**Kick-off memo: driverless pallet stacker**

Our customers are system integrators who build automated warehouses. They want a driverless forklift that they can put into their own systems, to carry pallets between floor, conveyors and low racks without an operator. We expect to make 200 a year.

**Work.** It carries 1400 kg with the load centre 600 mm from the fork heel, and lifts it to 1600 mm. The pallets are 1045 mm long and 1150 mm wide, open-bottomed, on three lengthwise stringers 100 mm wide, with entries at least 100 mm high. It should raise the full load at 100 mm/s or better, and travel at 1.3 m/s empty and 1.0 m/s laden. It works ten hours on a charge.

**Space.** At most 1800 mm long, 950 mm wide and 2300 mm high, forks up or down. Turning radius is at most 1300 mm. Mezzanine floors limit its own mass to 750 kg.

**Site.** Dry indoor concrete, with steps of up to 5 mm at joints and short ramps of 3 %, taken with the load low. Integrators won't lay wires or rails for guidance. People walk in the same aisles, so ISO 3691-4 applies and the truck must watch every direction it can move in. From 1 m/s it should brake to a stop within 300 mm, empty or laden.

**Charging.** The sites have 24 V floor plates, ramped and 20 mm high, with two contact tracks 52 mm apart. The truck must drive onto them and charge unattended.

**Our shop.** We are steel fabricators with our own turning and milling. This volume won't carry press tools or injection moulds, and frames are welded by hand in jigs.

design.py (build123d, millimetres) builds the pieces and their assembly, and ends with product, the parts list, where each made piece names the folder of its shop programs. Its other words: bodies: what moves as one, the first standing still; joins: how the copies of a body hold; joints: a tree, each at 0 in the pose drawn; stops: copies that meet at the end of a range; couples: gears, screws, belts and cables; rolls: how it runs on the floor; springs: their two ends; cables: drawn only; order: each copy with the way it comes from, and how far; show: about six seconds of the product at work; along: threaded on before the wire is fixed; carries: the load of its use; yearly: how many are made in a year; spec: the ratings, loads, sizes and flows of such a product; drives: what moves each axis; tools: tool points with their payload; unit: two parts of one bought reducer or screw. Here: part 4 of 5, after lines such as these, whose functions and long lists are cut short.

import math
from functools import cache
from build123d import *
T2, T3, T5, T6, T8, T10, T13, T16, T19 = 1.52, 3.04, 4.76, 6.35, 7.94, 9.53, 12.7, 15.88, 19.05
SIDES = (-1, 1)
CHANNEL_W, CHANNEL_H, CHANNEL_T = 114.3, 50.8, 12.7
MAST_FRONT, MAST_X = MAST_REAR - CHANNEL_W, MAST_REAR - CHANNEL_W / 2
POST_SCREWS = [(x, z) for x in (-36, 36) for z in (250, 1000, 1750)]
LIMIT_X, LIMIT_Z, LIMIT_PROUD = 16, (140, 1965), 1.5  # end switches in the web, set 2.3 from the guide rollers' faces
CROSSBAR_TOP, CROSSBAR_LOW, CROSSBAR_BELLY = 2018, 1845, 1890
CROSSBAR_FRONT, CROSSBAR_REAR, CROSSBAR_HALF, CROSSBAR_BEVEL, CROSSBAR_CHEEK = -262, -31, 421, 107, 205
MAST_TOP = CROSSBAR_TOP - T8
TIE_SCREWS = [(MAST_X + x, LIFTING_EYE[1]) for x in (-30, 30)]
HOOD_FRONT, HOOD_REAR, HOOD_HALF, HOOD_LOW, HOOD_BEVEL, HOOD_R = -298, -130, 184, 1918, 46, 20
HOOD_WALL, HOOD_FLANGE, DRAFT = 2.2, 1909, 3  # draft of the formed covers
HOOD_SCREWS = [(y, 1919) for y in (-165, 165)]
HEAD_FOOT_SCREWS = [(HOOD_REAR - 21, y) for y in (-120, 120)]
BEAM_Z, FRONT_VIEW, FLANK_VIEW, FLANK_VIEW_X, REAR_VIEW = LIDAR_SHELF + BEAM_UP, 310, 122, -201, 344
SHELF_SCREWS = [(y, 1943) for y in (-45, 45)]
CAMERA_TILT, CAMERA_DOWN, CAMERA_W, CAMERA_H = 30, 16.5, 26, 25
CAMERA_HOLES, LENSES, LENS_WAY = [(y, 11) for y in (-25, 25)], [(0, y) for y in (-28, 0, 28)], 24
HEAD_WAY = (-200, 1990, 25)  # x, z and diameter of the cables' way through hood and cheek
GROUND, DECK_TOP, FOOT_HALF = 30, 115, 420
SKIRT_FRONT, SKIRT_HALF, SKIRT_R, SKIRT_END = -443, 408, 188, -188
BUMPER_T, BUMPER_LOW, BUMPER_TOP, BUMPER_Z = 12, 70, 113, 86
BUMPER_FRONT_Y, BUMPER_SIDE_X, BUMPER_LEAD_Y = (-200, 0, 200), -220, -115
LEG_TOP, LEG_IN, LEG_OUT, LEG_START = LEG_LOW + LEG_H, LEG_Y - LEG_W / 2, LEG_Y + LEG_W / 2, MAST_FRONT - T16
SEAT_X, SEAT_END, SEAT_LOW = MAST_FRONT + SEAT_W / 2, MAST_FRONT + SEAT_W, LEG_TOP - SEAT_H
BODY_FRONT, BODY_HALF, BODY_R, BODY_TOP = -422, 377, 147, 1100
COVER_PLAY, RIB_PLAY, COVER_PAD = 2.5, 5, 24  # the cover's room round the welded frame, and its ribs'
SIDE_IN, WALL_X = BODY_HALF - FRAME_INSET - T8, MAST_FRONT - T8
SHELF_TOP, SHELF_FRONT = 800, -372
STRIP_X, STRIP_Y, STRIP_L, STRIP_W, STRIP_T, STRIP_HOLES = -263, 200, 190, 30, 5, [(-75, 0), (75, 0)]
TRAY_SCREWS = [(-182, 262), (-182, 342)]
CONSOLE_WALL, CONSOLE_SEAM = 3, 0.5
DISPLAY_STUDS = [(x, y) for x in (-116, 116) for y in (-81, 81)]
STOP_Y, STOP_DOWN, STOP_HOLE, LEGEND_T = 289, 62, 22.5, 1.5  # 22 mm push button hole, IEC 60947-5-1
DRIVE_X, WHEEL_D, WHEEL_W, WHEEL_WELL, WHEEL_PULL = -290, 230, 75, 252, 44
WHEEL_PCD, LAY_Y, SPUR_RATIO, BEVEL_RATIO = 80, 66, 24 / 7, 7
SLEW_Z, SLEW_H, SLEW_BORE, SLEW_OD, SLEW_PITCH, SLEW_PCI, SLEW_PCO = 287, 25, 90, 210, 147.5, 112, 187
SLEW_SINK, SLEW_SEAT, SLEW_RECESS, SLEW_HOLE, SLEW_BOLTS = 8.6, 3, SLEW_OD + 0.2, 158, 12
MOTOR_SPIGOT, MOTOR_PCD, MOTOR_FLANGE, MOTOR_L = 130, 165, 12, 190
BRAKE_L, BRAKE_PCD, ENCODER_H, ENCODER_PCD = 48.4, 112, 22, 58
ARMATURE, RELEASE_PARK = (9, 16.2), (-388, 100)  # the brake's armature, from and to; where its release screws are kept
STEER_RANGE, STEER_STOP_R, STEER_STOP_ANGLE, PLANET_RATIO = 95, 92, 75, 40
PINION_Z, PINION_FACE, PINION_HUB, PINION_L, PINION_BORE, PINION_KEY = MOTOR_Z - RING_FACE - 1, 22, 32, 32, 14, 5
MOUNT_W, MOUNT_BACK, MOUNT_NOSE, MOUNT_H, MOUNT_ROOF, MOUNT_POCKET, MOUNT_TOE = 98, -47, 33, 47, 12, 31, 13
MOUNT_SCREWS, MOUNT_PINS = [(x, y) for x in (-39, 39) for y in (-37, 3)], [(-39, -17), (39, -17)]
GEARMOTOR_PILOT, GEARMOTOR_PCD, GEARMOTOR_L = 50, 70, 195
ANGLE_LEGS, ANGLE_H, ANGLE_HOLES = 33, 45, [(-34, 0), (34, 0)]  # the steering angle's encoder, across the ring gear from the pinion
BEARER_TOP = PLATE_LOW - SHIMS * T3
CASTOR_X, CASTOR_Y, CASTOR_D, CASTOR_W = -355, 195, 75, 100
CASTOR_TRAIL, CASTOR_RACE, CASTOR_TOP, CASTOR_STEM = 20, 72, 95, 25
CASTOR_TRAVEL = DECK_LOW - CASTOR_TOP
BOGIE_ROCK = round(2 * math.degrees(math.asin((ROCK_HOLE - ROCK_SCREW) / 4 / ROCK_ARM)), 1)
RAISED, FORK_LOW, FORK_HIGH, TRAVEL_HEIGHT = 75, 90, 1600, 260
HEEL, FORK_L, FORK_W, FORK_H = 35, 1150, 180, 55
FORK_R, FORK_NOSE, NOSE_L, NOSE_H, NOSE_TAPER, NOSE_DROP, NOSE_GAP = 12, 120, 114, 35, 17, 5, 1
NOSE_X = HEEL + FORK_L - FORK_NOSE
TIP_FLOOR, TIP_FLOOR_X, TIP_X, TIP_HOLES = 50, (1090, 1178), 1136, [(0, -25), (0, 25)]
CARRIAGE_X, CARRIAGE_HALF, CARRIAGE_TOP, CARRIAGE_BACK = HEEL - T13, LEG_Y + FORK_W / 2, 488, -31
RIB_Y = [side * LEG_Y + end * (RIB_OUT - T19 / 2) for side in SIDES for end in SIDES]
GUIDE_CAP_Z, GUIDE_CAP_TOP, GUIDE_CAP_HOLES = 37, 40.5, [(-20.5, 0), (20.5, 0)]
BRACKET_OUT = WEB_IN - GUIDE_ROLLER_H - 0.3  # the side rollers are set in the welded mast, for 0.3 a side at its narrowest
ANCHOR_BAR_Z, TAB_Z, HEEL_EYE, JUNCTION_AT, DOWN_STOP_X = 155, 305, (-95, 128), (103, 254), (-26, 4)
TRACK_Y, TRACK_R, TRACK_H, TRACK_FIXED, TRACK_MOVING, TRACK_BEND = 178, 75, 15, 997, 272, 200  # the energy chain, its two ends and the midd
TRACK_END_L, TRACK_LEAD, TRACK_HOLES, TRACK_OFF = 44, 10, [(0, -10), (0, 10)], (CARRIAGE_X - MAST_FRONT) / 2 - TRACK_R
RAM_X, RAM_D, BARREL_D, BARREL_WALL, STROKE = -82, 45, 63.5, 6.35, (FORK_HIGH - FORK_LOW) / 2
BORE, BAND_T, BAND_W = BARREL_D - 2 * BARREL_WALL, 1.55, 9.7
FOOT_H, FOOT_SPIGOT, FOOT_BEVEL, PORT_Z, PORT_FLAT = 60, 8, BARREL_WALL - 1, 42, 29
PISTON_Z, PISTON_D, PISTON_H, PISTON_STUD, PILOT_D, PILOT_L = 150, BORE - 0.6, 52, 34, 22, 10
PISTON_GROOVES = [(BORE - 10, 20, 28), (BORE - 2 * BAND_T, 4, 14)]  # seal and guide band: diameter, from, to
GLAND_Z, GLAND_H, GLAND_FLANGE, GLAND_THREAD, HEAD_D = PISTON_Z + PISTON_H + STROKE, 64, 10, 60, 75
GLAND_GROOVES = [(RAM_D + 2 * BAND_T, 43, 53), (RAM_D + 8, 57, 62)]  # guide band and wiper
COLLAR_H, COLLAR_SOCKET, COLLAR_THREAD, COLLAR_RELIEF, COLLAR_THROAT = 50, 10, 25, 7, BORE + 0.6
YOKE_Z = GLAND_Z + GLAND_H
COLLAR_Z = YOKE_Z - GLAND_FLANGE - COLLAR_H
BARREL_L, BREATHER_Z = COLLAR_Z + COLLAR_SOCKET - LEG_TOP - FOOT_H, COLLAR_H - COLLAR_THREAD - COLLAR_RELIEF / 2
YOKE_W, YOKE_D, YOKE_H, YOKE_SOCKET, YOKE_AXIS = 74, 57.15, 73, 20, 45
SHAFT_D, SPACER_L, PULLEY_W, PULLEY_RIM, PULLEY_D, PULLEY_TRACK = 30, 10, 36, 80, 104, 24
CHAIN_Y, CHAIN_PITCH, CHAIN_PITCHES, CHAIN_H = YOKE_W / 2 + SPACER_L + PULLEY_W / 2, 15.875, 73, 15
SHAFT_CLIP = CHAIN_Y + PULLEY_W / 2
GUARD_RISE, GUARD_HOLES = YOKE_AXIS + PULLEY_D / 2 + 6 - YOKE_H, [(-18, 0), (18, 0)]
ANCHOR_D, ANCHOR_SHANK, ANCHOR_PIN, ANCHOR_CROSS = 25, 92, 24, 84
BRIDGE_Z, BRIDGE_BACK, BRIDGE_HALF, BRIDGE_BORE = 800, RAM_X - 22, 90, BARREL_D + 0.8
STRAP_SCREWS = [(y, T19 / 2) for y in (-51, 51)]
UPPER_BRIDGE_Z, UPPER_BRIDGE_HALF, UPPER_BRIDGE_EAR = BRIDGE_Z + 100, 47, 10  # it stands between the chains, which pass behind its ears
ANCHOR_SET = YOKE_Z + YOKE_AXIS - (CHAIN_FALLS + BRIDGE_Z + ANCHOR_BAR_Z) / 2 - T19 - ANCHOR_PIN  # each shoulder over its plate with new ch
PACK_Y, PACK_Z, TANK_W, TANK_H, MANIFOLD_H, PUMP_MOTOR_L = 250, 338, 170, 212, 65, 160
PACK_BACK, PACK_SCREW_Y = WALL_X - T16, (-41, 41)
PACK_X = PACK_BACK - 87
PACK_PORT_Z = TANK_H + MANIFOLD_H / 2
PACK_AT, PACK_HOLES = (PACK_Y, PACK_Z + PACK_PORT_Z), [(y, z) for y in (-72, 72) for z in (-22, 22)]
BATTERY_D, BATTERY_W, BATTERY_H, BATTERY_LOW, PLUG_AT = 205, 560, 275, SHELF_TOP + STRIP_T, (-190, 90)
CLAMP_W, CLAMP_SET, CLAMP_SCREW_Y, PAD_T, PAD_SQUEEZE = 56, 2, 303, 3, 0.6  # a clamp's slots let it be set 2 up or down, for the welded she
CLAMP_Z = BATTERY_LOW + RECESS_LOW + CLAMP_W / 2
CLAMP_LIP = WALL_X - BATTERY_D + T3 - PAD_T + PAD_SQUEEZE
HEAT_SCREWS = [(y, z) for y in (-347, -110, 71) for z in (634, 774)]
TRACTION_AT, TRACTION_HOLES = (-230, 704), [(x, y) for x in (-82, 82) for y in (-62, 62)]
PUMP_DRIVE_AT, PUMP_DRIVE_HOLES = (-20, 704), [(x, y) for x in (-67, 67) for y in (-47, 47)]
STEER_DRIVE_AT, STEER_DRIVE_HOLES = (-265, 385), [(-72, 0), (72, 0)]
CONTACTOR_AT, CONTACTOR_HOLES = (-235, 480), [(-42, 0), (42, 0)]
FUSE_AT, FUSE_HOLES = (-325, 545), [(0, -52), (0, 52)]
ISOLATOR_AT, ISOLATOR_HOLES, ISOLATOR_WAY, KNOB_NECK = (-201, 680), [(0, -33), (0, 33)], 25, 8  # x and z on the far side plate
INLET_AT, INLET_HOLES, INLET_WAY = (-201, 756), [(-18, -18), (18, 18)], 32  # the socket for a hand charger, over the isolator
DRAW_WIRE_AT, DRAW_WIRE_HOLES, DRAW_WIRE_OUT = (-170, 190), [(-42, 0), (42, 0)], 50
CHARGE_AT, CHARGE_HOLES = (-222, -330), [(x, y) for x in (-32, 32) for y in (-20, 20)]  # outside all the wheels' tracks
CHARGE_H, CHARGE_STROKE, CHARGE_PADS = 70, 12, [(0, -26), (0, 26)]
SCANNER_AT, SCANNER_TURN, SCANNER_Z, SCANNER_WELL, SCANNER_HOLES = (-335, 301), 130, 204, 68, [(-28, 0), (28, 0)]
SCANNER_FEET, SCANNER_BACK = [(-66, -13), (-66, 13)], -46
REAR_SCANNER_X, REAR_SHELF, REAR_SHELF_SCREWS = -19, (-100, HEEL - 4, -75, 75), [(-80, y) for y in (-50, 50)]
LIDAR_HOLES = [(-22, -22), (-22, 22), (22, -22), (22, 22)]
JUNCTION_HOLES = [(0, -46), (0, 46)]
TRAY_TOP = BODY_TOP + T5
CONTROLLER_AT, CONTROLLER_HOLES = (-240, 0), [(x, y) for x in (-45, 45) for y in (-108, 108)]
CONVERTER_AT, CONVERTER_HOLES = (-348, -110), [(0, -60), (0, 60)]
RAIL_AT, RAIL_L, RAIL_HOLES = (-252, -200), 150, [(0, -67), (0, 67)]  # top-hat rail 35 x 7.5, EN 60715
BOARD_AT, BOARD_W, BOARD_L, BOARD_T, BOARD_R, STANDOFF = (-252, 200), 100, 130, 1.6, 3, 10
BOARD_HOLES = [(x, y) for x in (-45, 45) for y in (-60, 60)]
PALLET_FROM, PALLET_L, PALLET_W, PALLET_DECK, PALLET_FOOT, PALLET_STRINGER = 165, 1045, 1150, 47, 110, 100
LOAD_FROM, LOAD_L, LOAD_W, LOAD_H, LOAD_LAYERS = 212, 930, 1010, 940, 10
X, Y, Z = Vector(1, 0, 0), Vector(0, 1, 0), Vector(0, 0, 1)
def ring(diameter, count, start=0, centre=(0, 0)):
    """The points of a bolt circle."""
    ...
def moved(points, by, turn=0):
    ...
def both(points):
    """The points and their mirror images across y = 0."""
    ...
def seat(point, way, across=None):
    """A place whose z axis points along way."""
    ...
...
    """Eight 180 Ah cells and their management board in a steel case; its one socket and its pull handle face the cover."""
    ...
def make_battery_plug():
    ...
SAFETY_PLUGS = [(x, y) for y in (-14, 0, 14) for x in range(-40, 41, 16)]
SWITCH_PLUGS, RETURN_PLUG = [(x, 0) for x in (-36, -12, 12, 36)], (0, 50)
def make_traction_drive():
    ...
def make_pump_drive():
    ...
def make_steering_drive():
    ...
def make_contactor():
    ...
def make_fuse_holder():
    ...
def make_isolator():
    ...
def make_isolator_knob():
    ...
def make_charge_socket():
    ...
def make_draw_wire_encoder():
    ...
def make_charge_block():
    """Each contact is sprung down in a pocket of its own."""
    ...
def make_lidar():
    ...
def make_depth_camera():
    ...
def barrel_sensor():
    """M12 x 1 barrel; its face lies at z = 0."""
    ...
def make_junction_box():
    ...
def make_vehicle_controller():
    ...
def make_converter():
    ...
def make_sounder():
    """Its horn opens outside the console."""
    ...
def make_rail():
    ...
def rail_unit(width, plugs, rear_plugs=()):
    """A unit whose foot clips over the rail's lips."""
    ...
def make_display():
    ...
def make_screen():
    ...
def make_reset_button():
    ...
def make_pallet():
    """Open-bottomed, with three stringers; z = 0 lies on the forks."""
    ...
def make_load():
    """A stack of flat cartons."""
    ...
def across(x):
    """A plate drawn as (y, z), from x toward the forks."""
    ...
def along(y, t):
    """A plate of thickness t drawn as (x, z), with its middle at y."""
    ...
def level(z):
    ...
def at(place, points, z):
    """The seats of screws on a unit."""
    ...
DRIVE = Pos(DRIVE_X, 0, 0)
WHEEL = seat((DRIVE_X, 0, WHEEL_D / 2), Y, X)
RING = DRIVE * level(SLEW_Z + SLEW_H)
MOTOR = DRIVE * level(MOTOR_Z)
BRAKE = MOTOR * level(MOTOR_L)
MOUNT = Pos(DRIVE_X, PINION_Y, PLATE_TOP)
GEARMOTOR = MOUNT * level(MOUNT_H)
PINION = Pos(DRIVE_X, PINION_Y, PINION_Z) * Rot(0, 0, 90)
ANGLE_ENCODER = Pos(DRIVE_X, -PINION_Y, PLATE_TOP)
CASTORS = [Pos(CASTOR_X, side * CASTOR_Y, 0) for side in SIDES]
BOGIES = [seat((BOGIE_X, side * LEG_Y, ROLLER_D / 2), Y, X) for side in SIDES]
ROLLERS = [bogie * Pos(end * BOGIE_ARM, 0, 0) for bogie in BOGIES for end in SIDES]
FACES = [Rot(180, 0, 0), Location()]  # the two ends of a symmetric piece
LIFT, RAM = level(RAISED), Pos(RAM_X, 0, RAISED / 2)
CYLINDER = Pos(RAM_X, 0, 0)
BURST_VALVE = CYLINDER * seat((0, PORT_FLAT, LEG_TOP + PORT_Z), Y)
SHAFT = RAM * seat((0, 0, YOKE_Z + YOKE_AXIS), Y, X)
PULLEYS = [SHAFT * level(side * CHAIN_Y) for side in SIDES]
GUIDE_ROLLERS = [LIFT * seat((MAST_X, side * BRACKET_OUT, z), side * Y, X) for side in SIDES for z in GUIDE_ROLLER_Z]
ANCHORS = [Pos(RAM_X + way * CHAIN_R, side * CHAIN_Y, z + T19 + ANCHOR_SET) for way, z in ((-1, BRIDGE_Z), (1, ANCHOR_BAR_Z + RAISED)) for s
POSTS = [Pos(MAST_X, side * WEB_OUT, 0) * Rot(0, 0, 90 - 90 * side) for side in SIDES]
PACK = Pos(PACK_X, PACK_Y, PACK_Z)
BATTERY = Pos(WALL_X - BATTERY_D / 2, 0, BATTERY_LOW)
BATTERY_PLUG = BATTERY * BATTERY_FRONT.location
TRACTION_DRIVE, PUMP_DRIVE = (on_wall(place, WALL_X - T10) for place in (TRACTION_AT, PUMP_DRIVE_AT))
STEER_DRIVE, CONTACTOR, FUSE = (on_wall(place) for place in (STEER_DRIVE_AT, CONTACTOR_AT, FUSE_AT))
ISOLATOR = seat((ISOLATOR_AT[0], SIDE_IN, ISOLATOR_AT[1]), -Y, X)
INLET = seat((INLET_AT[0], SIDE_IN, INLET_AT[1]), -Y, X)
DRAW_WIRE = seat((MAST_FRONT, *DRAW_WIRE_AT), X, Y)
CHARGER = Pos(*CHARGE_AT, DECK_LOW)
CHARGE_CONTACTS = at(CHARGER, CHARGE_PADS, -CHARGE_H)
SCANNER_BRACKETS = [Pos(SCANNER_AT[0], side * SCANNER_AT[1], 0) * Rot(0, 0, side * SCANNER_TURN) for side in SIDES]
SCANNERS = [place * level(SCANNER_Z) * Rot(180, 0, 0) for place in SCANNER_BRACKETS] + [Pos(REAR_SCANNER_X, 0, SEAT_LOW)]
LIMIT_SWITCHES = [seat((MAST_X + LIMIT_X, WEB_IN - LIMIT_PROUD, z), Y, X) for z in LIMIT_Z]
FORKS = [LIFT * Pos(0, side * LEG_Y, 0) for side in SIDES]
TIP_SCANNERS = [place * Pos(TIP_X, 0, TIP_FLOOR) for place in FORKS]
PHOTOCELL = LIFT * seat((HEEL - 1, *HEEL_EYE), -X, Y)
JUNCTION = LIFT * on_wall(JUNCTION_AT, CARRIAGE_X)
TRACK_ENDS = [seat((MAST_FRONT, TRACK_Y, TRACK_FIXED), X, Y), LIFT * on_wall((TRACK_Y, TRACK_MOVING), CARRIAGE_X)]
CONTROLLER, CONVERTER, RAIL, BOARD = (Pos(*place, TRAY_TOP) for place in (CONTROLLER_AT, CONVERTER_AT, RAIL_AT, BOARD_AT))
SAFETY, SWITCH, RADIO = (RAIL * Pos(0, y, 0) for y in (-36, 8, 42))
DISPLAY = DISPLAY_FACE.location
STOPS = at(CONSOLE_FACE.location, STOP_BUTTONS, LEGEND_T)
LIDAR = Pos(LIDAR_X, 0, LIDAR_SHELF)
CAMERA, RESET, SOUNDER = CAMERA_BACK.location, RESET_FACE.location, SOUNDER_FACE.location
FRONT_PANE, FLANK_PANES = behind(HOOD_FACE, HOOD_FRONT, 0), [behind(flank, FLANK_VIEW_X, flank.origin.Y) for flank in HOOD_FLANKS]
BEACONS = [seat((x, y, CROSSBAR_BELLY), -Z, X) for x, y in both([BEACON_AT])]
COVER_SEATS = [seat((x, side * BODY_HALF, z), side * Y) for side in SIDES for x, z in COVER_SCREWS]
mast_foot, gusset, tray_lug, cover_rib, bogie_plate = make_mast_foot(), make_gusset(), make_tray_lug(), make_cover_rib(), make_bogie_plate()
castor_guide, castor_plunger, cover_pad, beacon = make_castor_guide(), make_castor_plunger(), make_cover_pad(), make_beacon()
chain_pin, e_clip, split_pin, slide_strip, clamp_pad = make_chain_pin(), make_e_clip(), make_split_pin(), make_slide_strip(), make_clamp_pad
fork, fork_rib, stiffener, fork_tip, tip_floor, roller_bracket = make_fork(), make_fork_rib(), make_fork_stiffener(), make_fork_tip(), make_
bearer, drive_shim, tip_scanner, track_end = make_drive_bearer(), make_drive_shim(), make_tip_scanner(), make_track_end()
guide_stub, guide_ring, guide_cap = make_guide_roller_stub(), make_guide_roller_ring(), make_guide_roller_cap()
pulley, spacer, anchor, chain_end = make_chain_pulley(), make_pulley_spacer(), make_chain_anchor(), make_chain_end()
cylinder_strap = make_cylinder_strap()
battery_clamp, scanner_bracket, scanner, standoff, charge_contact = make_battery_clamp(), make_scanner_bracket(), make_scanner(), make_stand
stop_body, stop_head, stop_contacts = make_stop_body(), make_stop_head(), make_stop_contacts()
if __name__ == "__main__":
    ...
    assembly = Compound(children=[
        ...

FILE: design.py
        WHEEL * tyre(184, WHEEL_D, WHEEL_W, 6),  # Drive tyre-1
        *[place * Rot(180, 0, 0) * cap_screw(10, 25) for place in at(WHEEL, ring(WHEEL_PCD, 5), -5)],  # Wheel screw
        MOTOR * make_traction_stator(),  # Traction stator-1
        MOTOR * make_traction_rotor(),  # Traction rotor-1
        DRIVE * Pos(6, 0, 285) * parallel_key(6, 22),  # Motor key-1
        *[place * cap_screw(8, 25) for place in at(MOTOR, ring(MOTOR_PCD, 4, 45), MOTOR_FLANGE)],  # Motor screw
        BRAKE * Pos(6.5, 0, 10) * parallel_key(6, 18),  # Brake key-1
        BRAKE * make_brake_disc(),  # Brake disc-1
        BRAKE * make_brake_body(),  # Brake body-1
        *[place * cap_screw(6, 60) for place in at(BRAKE, ring(BRAKE_PCD, 3), BRAKE_L)],  # Brake screw
        BRAKE * level(BRAKE_L) * make_encoder(),  # Motor encoder-1
        *[place * cap_screw(3, 8) for place in at(BRAKE, ring(ENCODER_PCD, 2, 90), BRAKE_L + 3)],  # Encoder screw
        *[place * dowel(6, 20) for place in at(MOUNT, MOUNT_PINS, -12)],  # Mount dowel
        MOUNT * make_steering_mount(),  # Steering mount-1
        *[place * cap_screw(8, 60) for place in at(MOUNT, MOUNT_SCREWS, MOUNT_H)],  # Mount screw
        GEARMOTOR * make_steering_reducer(),  # Steering reducer-1
        GEARMOTOR * make_steering_motor(),  # Steering motor-1
        GEARMOTOR * make_steering_rotor(),  # Steering rotor-1
        GEARMOTOR * Rot(0, 0, 90) * make_steering_output(),  # Steering output-1
        PINION * Pos(PINION_BORE / 2 - 3, 0, 15) * parallel_key(PINION_KEY, 22),  # Pinion key-1
        PINION * make_pinion(),  # Pinion-1
        PINION * seat((0, -PINION_BORE / 2 - 8, PINION_L - 5), -Y) * set_screw(5, 8),  # Pinion set screw-1
        *[place * cap_screw(5, 20) for place in at(GEARMOTOR, ring(GEARMOTOR_PCD, 4, 45), 8)],  # Gearmotor screw
        ANGLE_ENCODER * make_angle_encoder(),  # Angle encoder-1
        ANGLE_ENCODER * Rot(0, 0, -90) * make_angle_pinion(),  # Angle pinion-1
        *[place * cap_screw(5, 50) for place in at(ANGLE_ENCODER, ANGLE_HOLES, ANGLE_LEGS + 5)],  # Angle encoder screw

        *[place * fork for place in FORKS],  # Fork
        *[LIFT * along(y, T19) * fork_rib for y in RIB_Y],  # Fork rib
        *[place * along(end * (FORK_W / 2 - T6 - T10 / 2), T10) * stiffener for place in FORKS for end in SIDES],  # Fork stiffener
        *[place * Pos(NOSE_X, 0, FORK_LOW - T6) * Rot(0, NOSE_DROP, 0) * fork_tip for place in FORKS],  # Fork tip
        *[place * level(TIP_FLOOR) * Rot(180, 0, 0) * tip_floor for place in FORKS],  # Tip floor
        LIFT * across(CARRIAGE_X) * make_carriage_plate(),  # Carriage plate-1
        *[LIFT * along(side * (BRACKET_OUT - T19 / 2), T19) * roller_bracket for side in SIDES],  # Roller bracket
        LIFT * level(ANCHOR_BAR_Z) * make_anchor_bar(),  # Anchor bar-1
        LIFT * level(CARRIAGE_TOP - T13) * make_top_bar(),  # Top bar-1
        LIFT * Pos(MAST_FRONT + DRAW_WIRE_OUT, DRAW_WIRE_AT[0], TAB_Z) * make_wire_tab(),  # Wire tab-1
        *[place * guide_stub for place in GUIDE_ROLLERS],  # Guide roller stub
        *[place * guide_ring for place in GUIDE_ROLLERS],  # Guide roller
        *[place * guide_cap for place in GUIDE_ROLLERS],  # Guide roller cap
        *[place * sunk_screw(5, 12) for roller in GUIDE_ROLLERS for place in at(roller, GUIDE_CAP_HOLES, GUIDE_CAP_TOP)],  # Roller cap screw
        *[place * tip_scanner for place in TIP_SCANNERS],  # Tip scanner
        *[place * Rot(180, 0, 0) * sunk_screw(4, 10) for unit_place in TIP_SCANNERS for place in at(unit_place, TIP_HOLES, -T5)],  # Tip screw
        PHOTOCELL * barrel_sensor(),  # Photocell-1
        PHOTOCELL * level(T13 - 1) * nut(12, 17, 4),  # Photocell nut-1
        JUNCTION * make_junction_box(),  # Junction box-1
        *[place * cap_screw(5, 16) for place in at(JUNCTION, JUNCTION_HOLES, 5)],  # Junction screw
        *[place * track_end for place in TRACK_ENDS],  # Energy chain end
        *[place * cap_screw(5, 25) for end in TRACK_ENDS for place in at(end, TRACK_HOLES, TRACK_OFF + TRACK_H / 2)],  # Energy chain screw

        CYLINDER * level(LEG_TOP) * make_cylinder_foot(),  # Cylinder foot-1
        CYLINDER * level(LEG_TOP + FOOT_H) * make_barrel(),  # Cylinder barrel-1
        CYLINDER * level(COLLAR_Z) * make_cylinder_collar(),  # Cylinder collar-1
        CYLINDER * level(GLAND_Z) * make_gland(),  # Gland-1
        CYLINDER * level(GLAND_Z + GLAND_GROOVES[0][1] + 0.15) * sleeve(RAM_D + 0.03, GLAND_GROOVES[0][0], BAND_W),  # Rod band-1
        CYLINDER * level(GLAND_Z + GLAND_GROOVES[1][1] + 0.1) * make_wiper(),  # Wiper-1
        CYLINDER * seat((-HEAD_D / 2, 0, COLLAR_Z + BREATHER_Z), -X) * make_breather(),  # Breather-1
        CYLINDER * seat((0, 0, SEAT_LOW), -Z) * sunk_screw(12, 65),  # Foot screw-1
        *[CYLINDER * level(low) * cylinder_strap for low in (BRIDGE_Z, UPPER_BRIDGE_Z)],  # Cylinder strap
        *[seat((BRIDGE_BACK + T3, y, low + z), X) * cap_screw(6, 12) for low in (BRIDGE_Z, UPPER_BRIDGE_Z) for y, z in STRAP_SCREWS],  # Strap screw
        BURST_VALVE * make_burst_valve(),  # Burst valve-1
        RAM * level(PISTON_Z) * make_piston(),  # Piston-1
        RAM * level(PISTON_Z + PISTON_GROOVES[0][2] - 7) * make_piston_seal(),  # Piston seal-1
        RAM * level(PISTON_Z + PISTON_GROOVES[1][1] + 0.15) * sleeve(PISTON_GROOVES[1][0], BORE - 0.03, BAND_W),  # Piston band-1
        RAM * level(PISTON_Z + PISTON_H) * make_ram(),  # Ram-1
        RAM * level(YOKE_Z) * make_yoke(),  # Yoke-1
        RAM * seat((RAM_D / 2 + 6, 0, YOKE_Z + YOKE_SOCKET / 2), X) * set_screw(6, 6),  # Ram set screw-1
        RAM * level(YOKE_Z + YOKE_AXIS + SHAFT_D / 2 + 10) * set_screw(8, 10),  # Shaft set screw-1
        SHAFT * make_pulley_shaft(),  # Pulley shaft-1
        *[SHAFT * level(y) * spacer for y in (-YOKE_W / 2 - SPACER_L, YOKE_W / 2)],  # Pulley spacer

        *[place * pulley for place in PULLEYS],  # Chain pulley
        *[place * face * level(PULLEY_W / 2 - 16) * bearing_ring(30, 62, 16, False) for place in PULLEYS for face in FACES],  # Pulley bearing inner
        *[place * face * level(PULLEY_W / 2 - 16) * bearing_ring(30, 62, 16, True) for place in PULLEYS for face in FACES],  # Pulley bearing outer
        *[SHAFT * face * level(SHAFT_CLIP) * circlip(SHAFT_D) for face in FACES],  # Shaft circlip
        RAM * level(YOKE_Z + YOKE_H) * make_chain_guard(),  # Chain guard-1
        *[place * cap_screw(5, 10) for place in at(RAM, GUARD_HOLES, YOKE_Z + YOKE_H + T3)],  # Guard screw
        *[place * anchor for place in ANCHORS],  # Chain anchor
        *[place * level(ANCHOR_PIN) * chain_end for place in ANCHORS],  # Chain end
        *[place * seat((0, 0, ANCHOR_PIN), Y, X) * chain_pin for place in ANCHORS],  # Chain pin
        *[place * seat((0, CLIP_GROOVE, ANCHOR_PIN), Y, X) * e_clip for place in ANCHORS],  # Chain clip
        *[place * level(-ANCHOR_SET) * nut(16, 24, 8) for place in ANCHORS],  # Anchor lock nut
        *[place * level(-ANCHOR_SET - T19 - 14.8) * nut(16, 24, 14.8) for place in ANCHORS],  # Anchor nut
        *[place * seat((0, side * 8, -ANCHOR_CROSS), side * Y, X) * split_pin for place, side in zip(ANCHORS, 2 * SIDES)],  # Anchor split pin

        across(PACK_BACK) * Pos(*PACK_AT) * make_pack_bracket(),  # Pack bracket-1
        PACK * make_pack_tank(),  # Oil tank-1
        PACK * make_pack_manifold(),  # Pump manifold-1
        PACK * make_pack_motor(),  # Pump motor-1
        *[seat((WALL_X, PACK_Y + y, PACK_AT[1]), X) * sunk_screw(10, 30) for y in PACK_SCREW_Y],  # Manifold screw
        *[on_wall(point, PACK_BACK) * cap_screw(8, 25) for point in moved(PACK_HOLES, PACK_AT)],  # Pack screw
        across(WALL_X - T10) * make_heat_plate(),  # Heat plate-1
        *[on_wall(point, WALL_X - T10) * cap_screw(6, 16) for point in HEAT_SCREWS],  # Heat plate screw
        TRACTION_DRIVE * make_traction_drive(),  # Traction drive-1
        PUMP_DRIVE * make_pump_drive(),  # Pump drive-1
        *[place * cap_screw(5, 16) for place in at(TRACTION_DRIVE, TRACTION_HOLES, 8) + at(PUMP_DRIVE, PUMP_DRIVE_HOLES, 8)],  # Drive screw
        STEER_DRIVE * make_steering_drive(),  # Steering drive-1
        CONTACTOR * make_contactor(),  # Contactor-1
        FUSE * make_fuse_holder(),  # Main fuse-1
        ISOLATOR * make_isolator(),  # Isolator-1
        ISOLATOR * seat((0, 0, -T8), -Z, X) * make_isolator_knob(),  # Isolator knob-1
        ISOLATOR * seat((0, 0, -T8 - 2 * KNOB_NECK), -Z) * cap_screw(4, 16),  # Knob screw-1
        INLET * make_charge_socket(),  # Charging socket-1
        *[place * cap_screw(5, 12) for place in at(INLET, INLET_HOLES, 5)],  # Socket screw
        DRAW_WIRE * make_draw_wire_encoder(),  # Height encoder-1
        *[place * cap_screw(5, 12) for unit_place, points in ((STEER_DRIVE, STEER_DRIVE_HOLES), (CONTACTOR, CONTACTOR_HOLES), (FUSE, FUSE_HOLES), (ISOLATOR, ISOLATOR_HOLES), (DRAW_WIRE, DRAW_WIRE_HOLES))
          for place in at(unit_place, points, 5)],  # Wall screw
        CHARGER * make_charge_block(),  # Charging block-1
        *[place * charge_contact for place in CHARGE_CONTACTS],  # Charging contact
        *[place * cap_screw(8, 25) for place in at(CHARGER, CHARGE_HOLES, T13)],  # Charging screw
        *[place * scanner_bracket for place in SCANNER_BRACKETS],  # Scanner bracket
        level(SEAT_LOW) * Rot(180, 0, 0) * make_scanner_shelf(),  # Scanner shelf-1
        *[place * scanner for place in SCANNERS],  # Safety scanner
        *[place * Rot(180, 0, 0) * cap_screw(5, 10) for unit_place in SCANNERS[:2] for place in at(unit_place, SCANNER_HOLES, -T3)],  # Scanner screw
        *[place * cap_screw(6, 12) for bracket in SCANNER_BRACKETS for place in at(bracket, SCANNER_FEET, DECK_TOP + T3)],  # Bracket screw
        *[seat((x, y, SEAT_LOW - T10), -Z) * sunk_screw(5, 16) for x, y in moved(SCANNER_HOLES, (REAR_SCANNER_X, 0))],  # Rear scanner screw
        *[seat((x, y, SEAT_LOW - T10), -Z) * sunk_screw(10, 25) for x, y in REAR_SHELF_SCREWS],  # Shelf screw
        *[place * barrel_sensor() for place in LIMIT_SWITCHES],  # End switch
        *[place * level(CHANNEL_T + LIMIT_PROUD) * nut(12, 17, 4) for place in LIMIT_SWITCHES],  # End switch nut
        *[Pos(STRIP_X, side * STRIP_Y, SHELF_TOP) * slide_strip for side in SIDES],  # Slide strip
        *[Pos(x, y, BATTERY_LOW) * sunk_screw(4, 10) for x, y in STRIP_SCREWS],  # Strip screw
        BATTERY * make_battery(),  # Battery-1
        BATTERY_PLUG * make_battery_plug(),  # Battery plug-1
        *[level(CLAMP_Z) * face * battery_clamp for face in FACES],  # Battery clamp
        *[across(CLAMP_LIP) * Pos(side * (BATTERY_W / 2 - 17), CLAMP_Z) * clamp_pad for side in SIDES],  # Clamp pad
        *[on_wall(point, WALL_X - T3) * cap_screw(6, 10) for point in CLAMP_SCREWS],  # Clamp screw

        make_tray(),  # Tray-1
        *[Pos(x, y, TRAY_TOP) * cap_screw(6, 12) for x, y in both(TRAY_SCREWS)],  # Tray screw
        CONTROLLER * make_vehicle_controller(),  # Vehicle controller-1
        CONVERTER * make_converter(),  # Converter-1
        *[place * cap_screw(4, 10) for place in at(CONTROLLER, CONTROLLER_HOLES, 5) + at(CONVERTER, CONVERTER_HOLES, 5)],  # Unit screw
        RAIL * make_rail(),  # Rail-1
        *[place * button_screw(4, 6) for place in at(RAIL, RAIL_HOLES, 1)],  # Rail screw
        SAFETY * rail_unit(45, SAFETY_PLUGS, [RETURN_PLUG]),  # Safety controller-1
        SWITCH * rail_unit(36, SWITCH_PLUGS),  # Ethernet switch-1
        RADIO * rail_unit(26, SWITCH_PLUGS[-1:]),  # Radio-1
        *[place * standoff for place in at(BOARD, BOARD_HOLES, 0)],  # Standoff
        BOARD * level(STANDOFF) * make_io_board(),  # IO board-1
        *[place * cap_screw(3, 6) for place in at(BOARD, BOARD_HOLES, STANDOFF + BOARD_T)],  # Board screw

        POSTS[0] * level(DECK_TOP) * make_post_cover(),  # Post cover-1
        POSTS[1] * level(DECK_TOP) * make_cable_post_cover(),  # Cable post cover-1
        *[place * seat((x, -CHANNEL_T, z), -Y) * sunk_screw(5, 20) for place in POSTS for x, z in POST_SCREWS],  # Post screw
        make_crossbar_band(),  # Crossbar band-1
        level(MAST_TOP) * make_top_tie(),  # Top tie-1
        make_left_cheek(),  # Left cheek-1
        make_right_cheek(),  # Right cheek-1
        make_crossbar_belly(),  # Crossbar belly-1
        *[Pos(x, y, CROSSBAR_TOP) * sunk_screw(10, 25) for x, y in both(TIE_SCREWS)],  # Tie screw
        seat((HEAD_WAY[0], CROSSBAR_CHEEK, HEAD_WAY[1]), Y) * grommet(HEAD_WAY[2], T3),  # Head grommet-1
        *[place * beacon for place in BEACONS],  # Beacon
        *[place * level(-T3 - 3) * nut(22, 25, 3) for place in BEACONS],  # Beacon nut
        make_head_plate(),  # Head plate-1
        make_lidar_shelf(),  # Lidar shelf-1
        *[on_wall(point, HOOD_REAR - T3) * button_screw(4, 8) for point in SHELF_SCREWS],  # Lidar shelf screw
        LIDAR * make_lidar(),  # Navigation lidar-1
        *[place * Rot(180, 0, 0) * cap_screw(3, 8) for place in at(LIDAR, LIDAR_HOLES, -T3)],  # Lidar screw
        CAMERA * make_depth_camera(),  # Depth camera-1
        *[place * Rot(180, 0, 0) * button_screw(4, 8) for place in at(CAMERA_SEAT.location, CAMERA_HOLES, -T3)],  # Camera screw
        make_sensor_hood(),  # Sensor hood-1
        FRONT_PANE * pane(FRONT_VIEW),  # Front pane-1
        *[place * pane(FLANK_VIEW) for place in FLANK_PANES],  # Flank pane
        *[on_wall(point, HOOD_REAR - HOOD_WALL) * button_screw(4, 8) for point in HOOD_SCREWS],  # Hood screw
        *[seat((x, y, CROSSBAR_BELLY), -Z) * button_screw(4, 8) for x, y in HEAD_FOOT_SCREWS],  # Head screw

        make_front_cover(),  # Front cover-1
        *[level(z) * cover_rib for z in (BEARER_TOP + RIB_PLAY, BODY_TOP - RIB_PLAY - T5)],  # Cover rib
        *[place * level(-T2 - PAD_T) * cover_pad for place in COVER_SEATS],  # Cover pad
        *[place * button_screw(5, 10) for place in COVER_SEATS],  # Cover screw
        make_console(),  # Console-1
        *[place * button_screw(4, 8) for place in at(CONSOLE_REAR.location, CONSOLE_SCREWS, 0)],  # Console screw
        DISPLAY * make_display(),  # Display-1
        DISPLAY * make_screen(),  # Screen-1
        *[place * nut(4, 7, 3.2) for place in at(DISPLAY, DISPLAY_STUDS, -CONSOLE_WALL - 3.2)],  # Display nut
        *[place * level(-LEGEND_T) * sleeve(22.3, 62, LEGEND_T) for place in STOPS],  # Stop legend
        *[place * stop_body for place in STOPS],  # Stop body
        *[place * stop_head for place in STOPS],  # Stop head
        *[place * level(-LEGEND_T - CONSOLE_WALL - 6) * sleeve(22, 29, 6) for place in STOPS],  # Stop nut
        *[place * stop_contacts for place in STOPS],  # Stop contacts
        RESET * make_reset_button(),  # Reset button-1
        RESET * level(-CONSOLE_WALL - 3) * nut(22, 25, 3),  # Reset nut-1
        SOUNDER * make_sounder(),  # Sounder-1
        SOUNDER * level(-CONSOLE_WALL - 3) * nut(22, 25, 3),  # Sounder nut-1

        LIFT * Pos(PALLET_FROM, 0, FORK_LOW) * make_pallet(),  # Pallet-1
        LIFT * Pos(LOAD_FROM, 0, FORK_LOW + PALLET_DECK) * make_load(),  # Cartons-1
    ])


# ================================================================ the product
S235, S355, DC01, C45, ALLOY = "mild steel S235", "structural steel S355", "steel DC01", "steel C45", "alloy steel 42CrMo4"
BLACK, BLUE, ORANGE, ZINC = "#1b1b1d paint", "#1f80e0 paint", "#e8761a plastic", "zinc steel"


def made(material, finish, *names, **more):
    return {name: {"folder": name.lower().replace(" ", "_"), "material": material, "finish": finish, **more} for name in names}


def standard(size, *names):
    return {name: {"bought": size} for name in names}


def sold(name, material, finish, grams, *threads, **more):
    return {"bought": name, "material": material, "finish": finish, "grams": grams, **({"threads": [t for group in threads for t in group]} if threads else {}), **more}


PITCHES = {3: 0.5, 4: 0.7, 5: 0.8, 6: 1, 8: 1.25, 10: 1.5, 12: 1.75, 16: 2}


def thread(d, z0, z1, points=((0, 0),), on=Plane.XY, male=False, pitch=None):
    return [{"male": male, "d": d, "pitch": pitch or PITCHES[d], "from": list(on.from_local_coords((x, y, z0))), "to": list(on.from_local_coords((x, y, z1)))} for x, y in points]


def each(name, *numbers):
    """Copies of a piece: each("Leg", 2) gives both, each("Leg cheek", 3, 4) those two."""
    return [f"{name}-{n}" for n in (numbers if len(numbers) > 1 else range(1, numbers[0] + 1))]


def one(*names):
    return [f"{name}-1" for name in names]


def put(copies, way=None, travel=None, **more):
    return {"put": [copies] if isinstance(copies, str) else copies, **({"from": list(way), "travel": travel} if way is not None else {}), **more}


def group(name, *steps):
    return {"group": name, "steps": list(steps)}


def hinge(name, on, place, axis, **more):
    return {"name": name, "type": "hinge", "on": on, "moves": name, "at": list(place.position), "axis": list(axis), **more}


def slide(name, place, travel, **more):
    return {"name": name, "type": "slide", "on": "frame", "moves": name, "at": list(place.position), "axis": [0, 0, 1], "range": travel, **more}


def joined(how, first, *others):
    return [[first, other, how] for other in others]


GEARBOX = "drive wheel gearbox, helical and bevel, 24:1, 350 N m, oil filled, flange with 12 holes on 112"
TRACTION = "traction motor, brushless, 24 V 1.5 kW 3000 rpm, spigot 130, 4 holes on 165"
GEARMOTOR_NAME = "servo motor 24 V 200 W 3000 rpm with absolute encoder and planetary gearbox 40:1"
SLEWING = "bolted crossed roller bearing 90 x 210 x 25, static 76.8 kN, 12 plain holes on 112 and 12 counterbored on 187"
BRAKE_NAME = "spring-applied brake 11 N m (reduced spring set), 24 V 30 W, bore 20, 128 x 48.4, with holes for two release screws"
PACK_NAME = "hydraulic power pack 24 V 2.2 kW, 2.7 mL/rev, 20 MPa, 5 L, proportional lowering valve, pressure transmitter"
CASTOR_NAME = "twin-wheel swivel castor 75 x 100, polyurethane, stem M16 x 25, 400 kg"
GUIDE_NAME = "combined roller bearing 88.4 x 45, weld-in stub, adjustable axial roller, static 72 kN"
STOP_NAME = "emergency stop switch for a 22 mm hole, low 40 mm mushroom, twist release, 2 NC"
DISPLAY_NAME, CHARGE_NAME = "touch display 10.4 inch, 24 V 10 W", "charging collector 24 V 100 A for a floor plate, two sprung contacts, stroke 12"
DRIVE_WHEEL, LOAD_ROLLER, BEARING_6206 = "drive wheel 230 x 75, polyurethane, 5 holes on 80, 1000 kg", "load roller 74 x 70, polyurethane, seats 47, 600 kg", "ball bearing 6206-2RS 30 x 62 x 16"
CLIP_NAME, LOOP_CLIP_NAME = "P-clip 6 mm, band 12 wide, rubber-lined steel, M5", "rubber-lined steel hose clip DIN 3016, 25 x 12, M5"
ANGLE_NAME = "absolute multiturn safety encoder 24 V, two channels, with pinion of 22 teeth, module 2"
ISOLATOR_NAME, RESET_NAME = "battery isolator switch 24 V 250 A with auxiliary contact", "panel push button 22 mm, momentary, flush"
SOUNDER_NAME, BEACON_NAME = "panel sounder 22 mm, 24 V 2 W, 95 dB", "amber LED beacon for a 22 mm hole, flat dome 50, 24 V 2 W"
PANE_NAME = "optical window {} x 28 x 2, cast acrylic, blue, clear at 905 nm, anti-reflection coated"
BARREL_THREAD = thread(12, 0, 38, male=True, pitch=1)

pieces = {
    **made(S355, BLACK, "Leg", "Leg cheek", "Front beam", "Mast foot", "Mast shoe", "Fork", "Fork stiffener", "Fork tip", "Tip floor", "Roller bracket", "Anchor bar", "Top bar",
           "Cylinder bridge", "Cylinder seat", "Drive bearer", "Drive plate", "Scanner shelf", "Upper bridge"),
    **made("high-strength steel S890QL", BLACK, "Fork rib"),
    **made(S235, BLACK, "Foot plate", "Deck", "Skirt", "Cross wall", "Side plate", "Isolator side plate", "Gusset", "Battery shelf", "Cable guide", "Tray lug", "Plinth", "Tie lug", "Wire tab",
           "Top tie", "Crossbar band", "Left cheek", "Right cheek", "Crossbar belly", "Head plate", "Lidar shelf", "Pack bracket", "Battery clamp", "Scanner bracket",
           "Cylinder strap", "Chain guard"),
    **made(S355, BLUE, "Mast channel", threads=thread(12, 0, CHANNEL_T, [(LIMIT_X, z) for z in LIMIT_Z], CHANNEL_WEB, pitch=1)),
    **made(S355, BLACK, "Carriage plate", threads=thread(12, 0, T13, [HEEL_EYE], pitch=1)),
    **made(DC01, BLUE, "Front cover"),
    **made(S235, BLUE, "Cover rib"),
    **made("aluminium 6063-T6", BLUE, "Post cover", "Cable post cover"),
    **made("ABS", "#1b1b1d plastic", "Console"),
    **made("ABS", "#1f80e0 plastic", "Sensor hood"),
    **made(S235, ZINC, "Tray", "Drive shim", "Pulley spacer"),
    **made(S355, ZINC, "Bogie plate", "Castor guide"),
    **made(C45, "chrome", "Castor plunger", threads=thread(16, 0, CASTOR_STEM + 3)),
    **made(C45, ZINC, "Roller axle", "Chain pulley", "Yoke", "Spring cap"),
    **made(ALLOY, "blackened steel", "Pivot pin", "Pulley shaft", "Ring gear", "Pinion"),
    **made(ALLOY, ZINC, "Chain anchor", threads=thread(16, -ANCHOR_SHANK, -4, male=True)),
    **made(S355, BLACK, "Cylinder barrel"),
    **made(S355, BLACK, "Cylinder foot", threads=thread(14, PORT_FLAT, PORT_FLAT - 14, on=PORT, pitch=1.5)),
    **made(S355, BLACK, "Cylinder collar", threads=thread(GLAND_THREAD, COLLAR_H, COLLAR_H - COLLAR_THREAD, pitch=2)),
    **made(C45, ZINC, "Gland", threads=thread(GLAND_THREAD, 30, GLAND_H - GLAND_FLANGE - 5, male=True, pitch=2)),
    **made("hardened shaft steel", "chrome", "Ram", threads=thread(16, PILOT_L + 4, PISTON_STUD + 3)),
    **made(C45, "steel", "Piston", threads=thread(16, PISTON_H + PILOT_L + 4, PISTON_H + PISTON_STUD, male=True)),
    **made("acetal (POM)", "white plastic", "Slide strip"),
    **made("aluminium 6061-T6", "aluminium", "Steering mount", "Heat plate"),
    **made("rubber NR", "black rubber", "Clamp pad", "Cover pad"),
    **made("FR4", "green", "IO board"),

    # Every screw and set screw on wheels, drive unit, cylinder and carriage is set with threadlocker, as are piston and gland.
    **standard("ISO4762 M3x6", "Board screw"), **standard("ISO4762 M3x8", "Encoder screw", "Lidar screw"), **standard("ISO4762 M4x10", "Unit screw"), **standard("ISO4762 M4x16", "Knob screw"),
    **standard("ISO4762 M5x8", "Loop clip screw"), **standard("ISO4762 M5x10", "Scanner screw", "Guard screw"), **standard("ISO4762 M5x12", "Bumper screw", "Wall screw", "Clip screw", "Socket screw"),
    **standard("ISO4762 M5x16", "Junction screw", "Drive screw"), **standard("ISO4762 M5x20", "Gearmotor screw"), **standard("ISO4762 M5x25", "Energy chain screw", "Bumper foot screw"), **standard("ISO4762 M5x50", "Angle encoder screw"),
    **standard("ISO4762 M6x10", "Clamp screw"), **standard("ISO4762 M6x12", "Bracket screw", "Tray screw", "Strap screw"), **standard("ISO4762 M6x16", "Heat plate screw"), **standard("ISO4762 M6x60", "Brake screw"),
    **standard("ISO4762 M8x25", "Motor screw", "Charging screw", "Pack screw"), **standard("ISO4762 M8x30", "Slewing screw"),
    **standard("ISO4762 M8x60", "Mount screw"), **standard("ISO4762 M8x70", "Gearbox screw"), **standard("ISO4762 M10x25", "Wheel screw"), **standard("ISO4762 M10x45", "Plate screw"),
    **standard("ISO4017 M5x40", "Brake release screw"), **standard("ISO4762 M6x20", "Castor screw"), **standard("ISO4762 M10x20", "Bogie stop screw"),
    **standard("ISO7380 M4x6", "Rail screw"), **standard("ISO7380 M5x10", "Cover screw"),
    **standard("ISO7380 M4x8", "Camera screw", "Hood screw", "Lidar shelf screw", "Head screw", "Console screw", "Guide screw"),
    **standard("ISO10642 M4x10", "Tip screw", "Strip screw"), **standard("ISO10642 M5x12", "Roller cap screw"), **standard("ISO10642 M5x20", "Post screw"), **standard("ISO10642 M8x20", "Axle screw"),
    **standard("ISO10642 M5x16", "Rear scanner screw"), **standard("ISO10642 M10x25", "Tie screw", "Shelf screw"), **standard("ISO10642 M10x30", "Manifold screw"), **standard("ISO10642 M12x65", "Foot screw"),
    **standard("ISO4026 M5x8", "Pinion set screw"), **standard("ISO4026 M6x16", "Pivot set screw"), **standard("ISO4026 M6x6", "Ram set screw"), **standard("ISO4026 M8x10", "Shaft set screw"),
    **standard("ISO4032 M4", "Display nut"), **standard("ISO4032 M16", "Anchor nut"), **standard("ISO4035 M16", "Anchor lock nut"), **standard("ISO4026 M12x35", "Preload screw"), **standard("ISO4035 M12", "Preload nut"),
    **standard("ISO2338 6x20", "Mount dowel"), **standard("ISO2338 8x40", "Plate dowel"), **standard("DIN6799 5", "Chain clip"), **standard("GLAND M16", "Cable gland"),
    **standard("BEARING 6204", "Roller bearing inner", "Roller bearing outer"),
    **dict.fromkeys(("Steering stop", "Gear stop"), sold("hardened dowel pin 8 m6 x 24, steel, ISO 8734", "bearing steel", "ground steel", 9)),
    "Castor spring": sold("compression die spring ISO 10243, medium load, 32 x 16, free length 51, 134 N/mm", "spring steel", "blue paint", 105),
    "Castor bush": sold("wrapped composite bush 30 x 34 x 20", "mild steel strip with sintered bronze and PTFE lining", "tin-plated steel", 30),
    "Anchor split pin": sold("opened split pin ISO1234 4 x 25, in 16 mm pin, zinc-plated steel", "mild steel", ZINC, 2.9, set=True),
    "Bogie bush": sold("wrapped composite bush 20 x 23 x 10, maintenance-free", "mild steel strip with sintered bronze and PTFE lining", "tin-plated steel", 8),
    "Shim ring": sold("shim ring 20 x 28 x 1, steel, DIN 988", "steel strip, cold rolled", "steel", 2.4),
    "Chain pin": sold("hardened connecting pin 5.96 for leaf chain LH1034", "alloy steel", "blackened steel", 7),
    "Clip band": sold(CLIP_NAME, "zinc steel", ZINC, 4.4),
    "Clip liner": sold(CLIP_NAME, "rubber", "black rubber", 0.7, flexible=True),
    "Loop clip band": sold(LOOP_CLIP_NAME, "zinc steel", ZINC, 9),
    "Loop clip liner": sold(LOOP_CLIP_NAME, "rubber", "black rubber", 2.5, flexible=True),
    "Post grommet": sold("rubber grommet 30 x 24, 13 mm panel", "rubber", "black rubber", 6),
    "Pivot circlip": sold("shaft circlip DIN 471 20 x 1.2, groove 19 x 1.3", "spring steel", "blackened spring steel", 1.3),
    "Shaft circlip": sold("shaft circlip DIN 471 30 x 1.5, groove 28.6 x 1.6", "spring steel", "blackened spring steel", 3.3),
    "Motor key": sold("parallel key DIN 6885 A 6 x 6 x 22", C45, "steel", 6),
    "Brake key": sold("parallel key DIN 6885 A 6 x 6 x 18", C45, "steel", 5),
    "Pinion key": sold("parallel key DIN 6885 A 5 x 5 x 22", C45, "steel", 4),
    "Standoff": sold("hexagon standoff M3 x 10, male and female", "brass", "brass", 2, thread(3, 0, -6, male=True), thread(3, STANDOFF, STANDOFF - 7)),
    "Photocell nut": sold("sensor nut M12 x 1", "brass", "nickel", 4, thread(12, 0, 4, pitch=1)),
    "End switch nut": sold("sensor nut M12 x 1", "brass", "nickel", 4, thread(12, 0, 4, pitch=1)),
    "Pulley bearing inner": sold(BEARING_6206, "bearing steel", "ground steel", 75),
    "Pulley bearing outer": sold(BEARING_6206, "bearing steel", "ground steel", 125),
    "Rod band": sold("guide band 45 x 48.1 x 9.7, slit", "PTFE", "brown plastic", 5, flexible=True),
    "Piston band": sold("guide band 47.7 x 50.8 x 9.7, slit", "PTFE", "brown plastic", 5, flexible=True),
    "Breather": sold("sintered breather plug M5", "brass", "brass", 2, thread(5, 0, -4.5, male=True)),
    "Piston seal": sold("hydraulic piston seal 40.8 x 50.8 x 7, polyurethane u-cup, 400 bar", "TPU", "blue", 6),
    "Wiper": sold("rod wiper seal 45 x 53 x 6.6, for a groove 5 wide", "rubber NBR", "black rubber", 4),
    "Guide grommet": sold("rubber grommet 50 x 44, 3 mm panel", "rubber", "black rubber", 6),
    "Wall grommet": sold("rubber grommet 30 x 24, 8 mm panel", "rubber", "black rubber", 5),
    "Head grommet": sold("rubber grommet 25 x 19, 3 mm panel", "rubber", "black rubber", 3),
    "Chain end": sold(f"leaf chain LH1034, pitch 15.875, 49 kN, {CHAIN_PITCHES} pitches with inner links at both ends", "alloy steel", "blackened steel", 60),
    "Burst valve": sold("hose burst valve M14 x 1.5, shuts at 15 L/min", "steel", ZINC, 70, thread(14, 0, -12, male=True, pitch=1.5)),

    "Load roller core": sold(LOAD_ROLLER, "steel", "grey paint", 620),
    "Load roller tyre": sold(LOAD_ROLLER, "polyurethane", ORANGE, 140),
    "Castor plate": sold(CASTOR_NAME, "steel", ZINC, 300, thread(16, CASTOR_TOP, CASTOR_TOP + CASTOR_STEM, male=True)),
    "Castor fork": sold(CASTOR_NAME, "steel", ZINC, 750),
    "Castor wheel": sold(CASTOR_NAME, "polyurethane on steel", ORANGE, 620),
    "Guide roller stub": sold(GUIDE_NAME, S355, "steel", 760, thread(5, GUIDE_CAP_Z, GUIDE_CAP_Z - 11, GUIDE_CAP_HOLES)),
    "Guide roller cap": sold(GUIDE_NAME, "bearing steel", "steel", 140),
    "Guide roller": sold(GUIDE_NAME, "bearing steel", "ground steel", 850),
    "Drive wheel centre": sold(DRIVE_WHEEL, "cast iron", "grey paint", 4300),
    "Drive tyre": sold(DRIVE_WHEEL, "polyurethane", ORANGE, 1350),
    "Slewing outer ring": sold(SLEWING, "bearing steel", "ground steel", 3041),
    "Slewing inner ring": sold(SLEWING, "bearing steel", "ground steel", 1859),
    "Gearbox housing": sold(GEARBOX, "cast iron", "grey paint", 10500, thread(8, SLEW_Z, SLEW_Z - 18, GEARBOX_SCREWS)),
    "Gearbox input": sold(GEARBOX, "steel", "steel", 230),
    "Gearbox layshaft": sold(GEARBOX, "steel", "steel", 1550),
    "Gearbox output": sold(GEARBOX, "steel", "steel", 3000, thread(10, 5, 21, ring(WHEEL_PCD, 5))),
    "Traction stator": sold(TRACTION, "aluminium, iron and copper", "dark grey paint", 9000, thread(6, MOTOR_L, MOTOR_L - 15, ring(BRAKE_PCD, 3))),
    "Traction rotor": sold(TRACTION, "steel", "steel", 4500),
    "Brake body": sold(BRAKE_NAME, S235, ZINC, 2344, thread(3, BRAKE_L, BRAKE_L - 8, ring(ENCODER_PCD, 2, 90)), thread(5, *ARMATURE, RELEASE_HOLES)),
    "Brake disc": sold(BRAKE_NAME, "steel hub, aluminium disc with linings", "black", 255),
    "Motor encoder": sold("magnetic safety encoder, 1024 lines, 5 V, two separate channels", "aluminium", "black plastic", 80),
    "Angle encoder": sold(ANGLE_NAME, "aluminium", "aluminium", 220),
    "Angle pinion": sold(ANGLE_NAME, "steel", "steel", 160),
    "Steering reducer": sold(GEARMOTOR_NAME, "steel", "steel", 850),
    "Steering output": sold(GEARMOTOR_NAME, "steel", "steel", 330),
    "Steering motor": sold(GEARMOTOR_NAME, "aluminium, iron and copper", "black paint", 900),
    "Steering rotor": sold(GEARMOTOR_NAME, "steel", "steel", 350),
    "Oil tank": sold(PACK_NAME, "HDPE", "white plastic", 5200),

    "Pump manifold": sold(PACK_NAME, "aluminium", "aluminium", 4300, thread(10, PACK_BACK - PACK_X, PACK_BACK - PACK_X - 20, [(y, PACK_PORT_Z) for y in PACK_SCREW_Y], Plane.YZ)),
    "Pump motor": sold(PACK_NAME, "steel", "black paint", 8500),

    "Battery": sold("lithium iron phosphate battery 24 V 180 Ah with protection board (BMS), thermistors, fused outputs and enable input", "steel", "dark grey paint", 58000),
    "Battery plug": sold("battery connector 24 V 250 A with charging and control contacts, keyed", "PA6-GF30", "black plastic", 450),
    "Main fuse": sold("fuse 200 A in holder", "PA6-GF30", "black plastic", 160),
    "Isolator": sold(ISOLATOR_NAME, "PA6-GF30", "black plastic", 300, thread(4, -T8 - KNOB_NECK, 3 - T8)),
    "Isolator knob": sold(ISOLATOR_NAME, "PA6-GF30", "black plastic", 35),
    "Contactor": sold("main contactor 200 A, coil 24 V 12 W, mirror contact", "PA6-GF30", "grey plastic", 650),
    "Traction drive": sold("motor controller 24 V 250 A, CAN, safe torque off, precharge", "aluminium", "dark grey plastic", 1700),
    "Pump drive": sold("pump motor controller 24 V 200 A, CAN, safe torque off", "aluminium", "dark grey plastic", 1100),
    "Steering drive": sold("servo drive 24 V 30 A, CAN, safe torque off", "aluminium", "black paint", 450),
    "Converter": sold("isolated DC-DC converter 24 V to 24 V, 200 W", "aluminium", "aluminium", 330),
    "Vehicle controller": sold("vehicle navigation controller 24 V 25 W", "aluminium", "grey paint", 1300),
    "Safety controller": sold("safety controller 24 V 4 W, two channels, with speed monitor, two relays and a monitored two-pole brake output of 2 A, for 35 mm rail", "PC", "yellow plastic", 300),
    "Ethernet switch": sold("Ethernet switch 24 V 3 W, for 35 mm rail", "aluminium", "grey paint", 250),
    "Radio": sold("roaming wireless client 24 V 5 W, for 35 mm rail", "aluminium", "blue plastic", 200),
    "Rail": sold("top-hat rail 35 x 7.5, EN 60715", "steel", ZINC, 50),
    "Sounder": sold(SOUNDER_NAME, "ABS", "black plastic", 25, thread(22, -16, -0.5, male=True, pitch=1)),
    "Sounder nut": sold(SOUNDER_NAME, "brass", "nickel", 4, thread(22, 0, 3, pitch=1)),
    "Beacon": sold(BEACON_NAME, "PC", "#ffa51e plastic", 35, thread(22, -12, -0.5, male=True, pitch=1)),
    "Beacon nut": sold(BEACON_NAME, "brass", "nickel", 4, thread(22, 0, 3, pitch=1)),
    "Charging socket": sold("panel socket for a hand charger, 24 V 20 A, keyed, with cap", "PA6-GF30", "black plastic", 70),
    "Front pane": sold(PANE_NAME.format(315), "acrylic", "#1f80e0 plastic", 21),
    "Flank pane": sold(PANE_NAME.format(127), "acrylic", "#1f80e0 plastic", 8),
    "Display": sold(DISPLAY_NAME, "aluminium", "black plastic", 1100, thread(4, 0, -12, DISPLAY_STUDS, male=True)),
    "Screen": sold(DISPLAY_NAME, "glass", "#6db8f2 plastic", 90),
    "Stop legend": sold("emergency stop legend disc 22 x 62", "PC", "#f2c010 plastic", 5),
    "Stop body": sold(STOP_NAME, "PA6", "#f2c010 plastic", 14, thread(22, -13, -0.5, male=True, pitch=1.5)),
    "Stop head": sold(STOP_NAME, "PA6", "#d5231c plastic", 14),
    "Stop nut": sold(STOP_NAME, "PA6", "grey plastic", 4, thread(22, 0, 6, pitch=1.5)),
    "Stop contacts": sold(STOP_NAME, "PA6", "grey plastic", 28),
    "Reset button": sold(RESET_NAME, "aluminium", "black paint", 25, thread(22, -16, -0.5, male=True, pitch=1)),
    "Reset nut": sold(RESET_NAME, "brass", "nickel", 4, thread(22, 0, 3, pitch=1)),
    "Navigation lidar": sold("navigation lidar 24 V 4 W, 905 nm, Ethernet", "aluminium", "black plastic", 250, thread(3, 0, 7, LIDAR_HOLES)),
    "Depth camera": sold("time-of-flight depth camera 24 V 5 W, 940 nm, Ethernet", "aluminium", "black paint", 90, thread(4, -CAMERA_W / 2, 8 - CAMERA_W / 2, CAMERA_HOLES, Plane.YZ)),
    "Safety scanner": sold("safety laser scanner 80 x 80 x 95, 270 degrees, 24 V 6 W, PL d, two safe outputs", "aluminium", "black plastic", 500, thread(5, 0, 9, SCANNER_HOLES)),
    "Tip scanner": sold("fork tip laser scanner 80 x 80 x 20, 100 degrees, 24 V 2 W", "aluminium", "black plastic", 170, thread(4, 0, 8, TIP_HOLES)),
    "Photocell": sold("photoelectric sensor M12 x 1, 24 V", "brass", "nickel", 22, BARREL_THREAD),
    "End switch": sold("inductive proximity sensor M12 x 1, flush, range 4 mm, 24 V", "brass", "nickel", 22, BARREL_THREAD),
    "Height encoder": sold("draw-wire safety encoder 2 m, 24 V, two channels", "aluminium", "aluminium", 550),
    "Junction box": sold("sensor junction box, 3 ports", "PBT-GF30", "grey plastic", 130),
    "Energy chain end": sold("end bracket with strain relief, for energy chain 15 x 34, radius 75", "PA6-GF30", "black plastic", 25),
    "Charging block": sold(CHARGE_NAME, "PA6-GF30", "black plastic", 750, thread(8, 0, -18, CHARGE_HOLES)),
    "Charging contact": sold(CHARGE_NAME, "copper", "copper", 350),
    "Bumper": sold("safety edge 43 x 12 on aluminium rail, NC contact", "aluminium", "black rubber", 1180,
                   thread(5, SKIRT_FRONT, SKIRT_FRONT - 9, [(y, BUMPER_Z) for y in BUMPER_FRONT_Y], Plane.YZ),
                   *[thread(5, side * half, side * (half + 9), [(x, BUMPER_Z)], Plane.XZ) for half, x in ((SKIRT_HALF, BUMPER_SIDE_X), (FOOT_HALF, MAST_X)) for side in SIDES]),
    "Pallet": sold("plastic pallet 1045 x 1150, three stringers", "HDPE", "#4a5fc4 plastic", 15000, prop=True),
    "Cartons": sold("stack of flat cartons", "card", "#d9b27c paint", 60000, prop=True),
}

bodies = {
    "frame": [],
    "steering": [*one("Slewing inner ring", "Ring gear", "Gear stop", "Gearbox housing", "Traction stator", "Brake body", "Motor encoder"),
                 *each("Gearbox screw", SLEW_BOLTS), *each("Motor screw", 4), *each("Brake screw", 3), *each("Encoder screw", 2)],
    "traction": [*one("Gearbox output", "Drive wheel centre", "Drive tyre"), *each("Wheel screw", 5)],
    "layshaft": one("Gearbox layshaft"),
    "traction rotor": one("Gearbox input", "Traction rotor", "Motor key", "Brake key", "Brake disc"),
    "steering pinion": one("Steering output", "Pinion", "Pinion key", "Pinion set screw"),
    "steering rotor": one("Steering rotor"),
    "angle pinion": one("Angle pinion"),
    "lift": [*one("Carriage plate", "Anchor bar", "Top bar", "Wire tab", "Junction box", "Photocell", "Photocell nut", "Pallet", "Cartons"), "Energy chain end-2", *each("Energy chain screw", 3, 4),
             *[copy for name in ("Fork", "Fork tip", "Tip floor", "Tip scanner", "Roller bracket", "Junction screw") for copy in each(name, 2)],
             *[copy for name in ("Fork rib", "Fork stiffener", "Tip screw", "Guide roller stub", "Guide roller cap") for copy in each(name, 4)], *each("Roller cap screw", 8),
             *[copy for name in ("Chain anchor", "Chain end", "Chain pin", "Chain clip", "Anchor lock nut", "Anchor nut", "Anchor split pin") for copy in each(name, 3, 4)]],
    "ram": [*one("Piston", "Piston seal", "Piston band", "Ram", "Yoke", "Ram set screw", "Shaft set screw", "Pulley shaft", "Chain guard"),
            *each("Pulley spacer", 2), *each("Pulley bearing inner", 4), *each("Shaft circlip", 2), *each("Guard screw", 2)],
    **{f"charging contact {n}": [f"Charging contact-{n}"] for n in (1, 2)},
    **{f"pulley {n}": [f"Chain pulley-{n}", *each("Pulley bearing outer", 2 * n - 1, 2 * n)] for n in (1, 2)},
    **{f"guide roller {n}": [f"Guide roller-{n}"] for n in range(1, 5)},
    **{f"castor {n}": [f"Castor plate-{n}", f"Castor plunger-{n}"] for n in (1, 2)},
    **{f"castor swivel {n}": [f"Castor fork-{n}"] for n in (1, 2)},
    **{f"castor wheel {n}": [f"Castor wheel-{n}"] for n in range(1, 5)},
    **{f"bogie {n}": [*[copy for name in ("Bogie plate", "Bogie bush", "Roller axle") for copy in each(name, 2 * n - 1, 2 * n)],
                      *[copy for name in ("Axle screw", "Roller bearing inner", "Shim ring") for copy in each(name, *range(4 * n - 3, 4 * n + 1))]] for n in (1, 2)},
    **{f"load roller {n}": [f"Load roller core-{n}", f"Load roller tyre-{n}", *each("Roller bearing outer", 2 * n - 1, 2 * n)] for n in range(1, 5)},
}

SIDE_PLATES = one("Side plate", "Isolator side plate")
LIFT_RANGE = [-RAISED, FORK_HIGH - FORK_LOW - RAISED]
joints = [
    hinge("steering", "frame", RING, Z, range=[-STEER_RANGE, STEER_RANGE]),
    hinge("traction", "steering", WHEEL, Y),
    slide("lift", LIFT * Pos(MAST_X, 0, FORK_LOW), LIFT_RANGE),
    slide("ram", CYLINDER * level(GLAND_Z), [end / 2 for end in LIFT_RANGE]),
    hinge("layshaft", "steering", DRIVE * Pos(0, LAY_Y, WHEEL_D), Z),
    hinge("traction rotor", "steering", MOTOR, Z),
    hinge("steering pinion", "frame", PINION, Z),
    hinge("steering rotor", "frame", GEARMOTOR * level(120), Z),
    hinge("angle pinion", "frame", ANGLE_ENCODER * level(ANGLE_LEGS), Z),
    *[slide(f"charging contact {n}", place, [0, CHARGE_STROKE], holds_by="load") for n, place in enumerate(CHARGE_CONTACTS, 1)],
    *[hinge(f"pulley {n}", "ram", place, Y) for n, place in enumerate(PULLEYS, 1)],
    *[hinge(f"guide roller {n}", "lift", place * level(25), Y) for n, place in enumerate(GUIDE_ROLLERS, 1)],
    *[slide(f"castor {n}", place * level(CASTOR_TOP), [0, CASTOR_TRAVEL], holds_by=[f"Castor spring-{n}", f"Castor plunger-{n}"]) for n, place in enumerate(CASTORS, 1)],
    *[hinge(f"castor swivel {n}", f"castor {n}", place * level(CASTOR_TOP - 8), Z) for n, place in enumerate(CASTORS, 1)],
    *[hinge(f"castor wheel {2 * n + k}", f"castor swivel {n + 1}", place * Pos(CASTOR_TRAIL, side * 28, CASTOR_D / 2), Y) for n, place in enumerate(CASTORS) for k, side in enumerate(SIDES, 1)],
    *[hinge(f"bogie {n}", "frame", place, Y, range=[-BOGIE_ROCK, BOGIE_ROCK]) for n, place in enumerate(BOGIES, 1)],
    *[hinge(f"load roller {n}", f"bogie {(n + 1) // 2}", place, Y) for n, place in enumerate(ROLLERS, 1)],
]
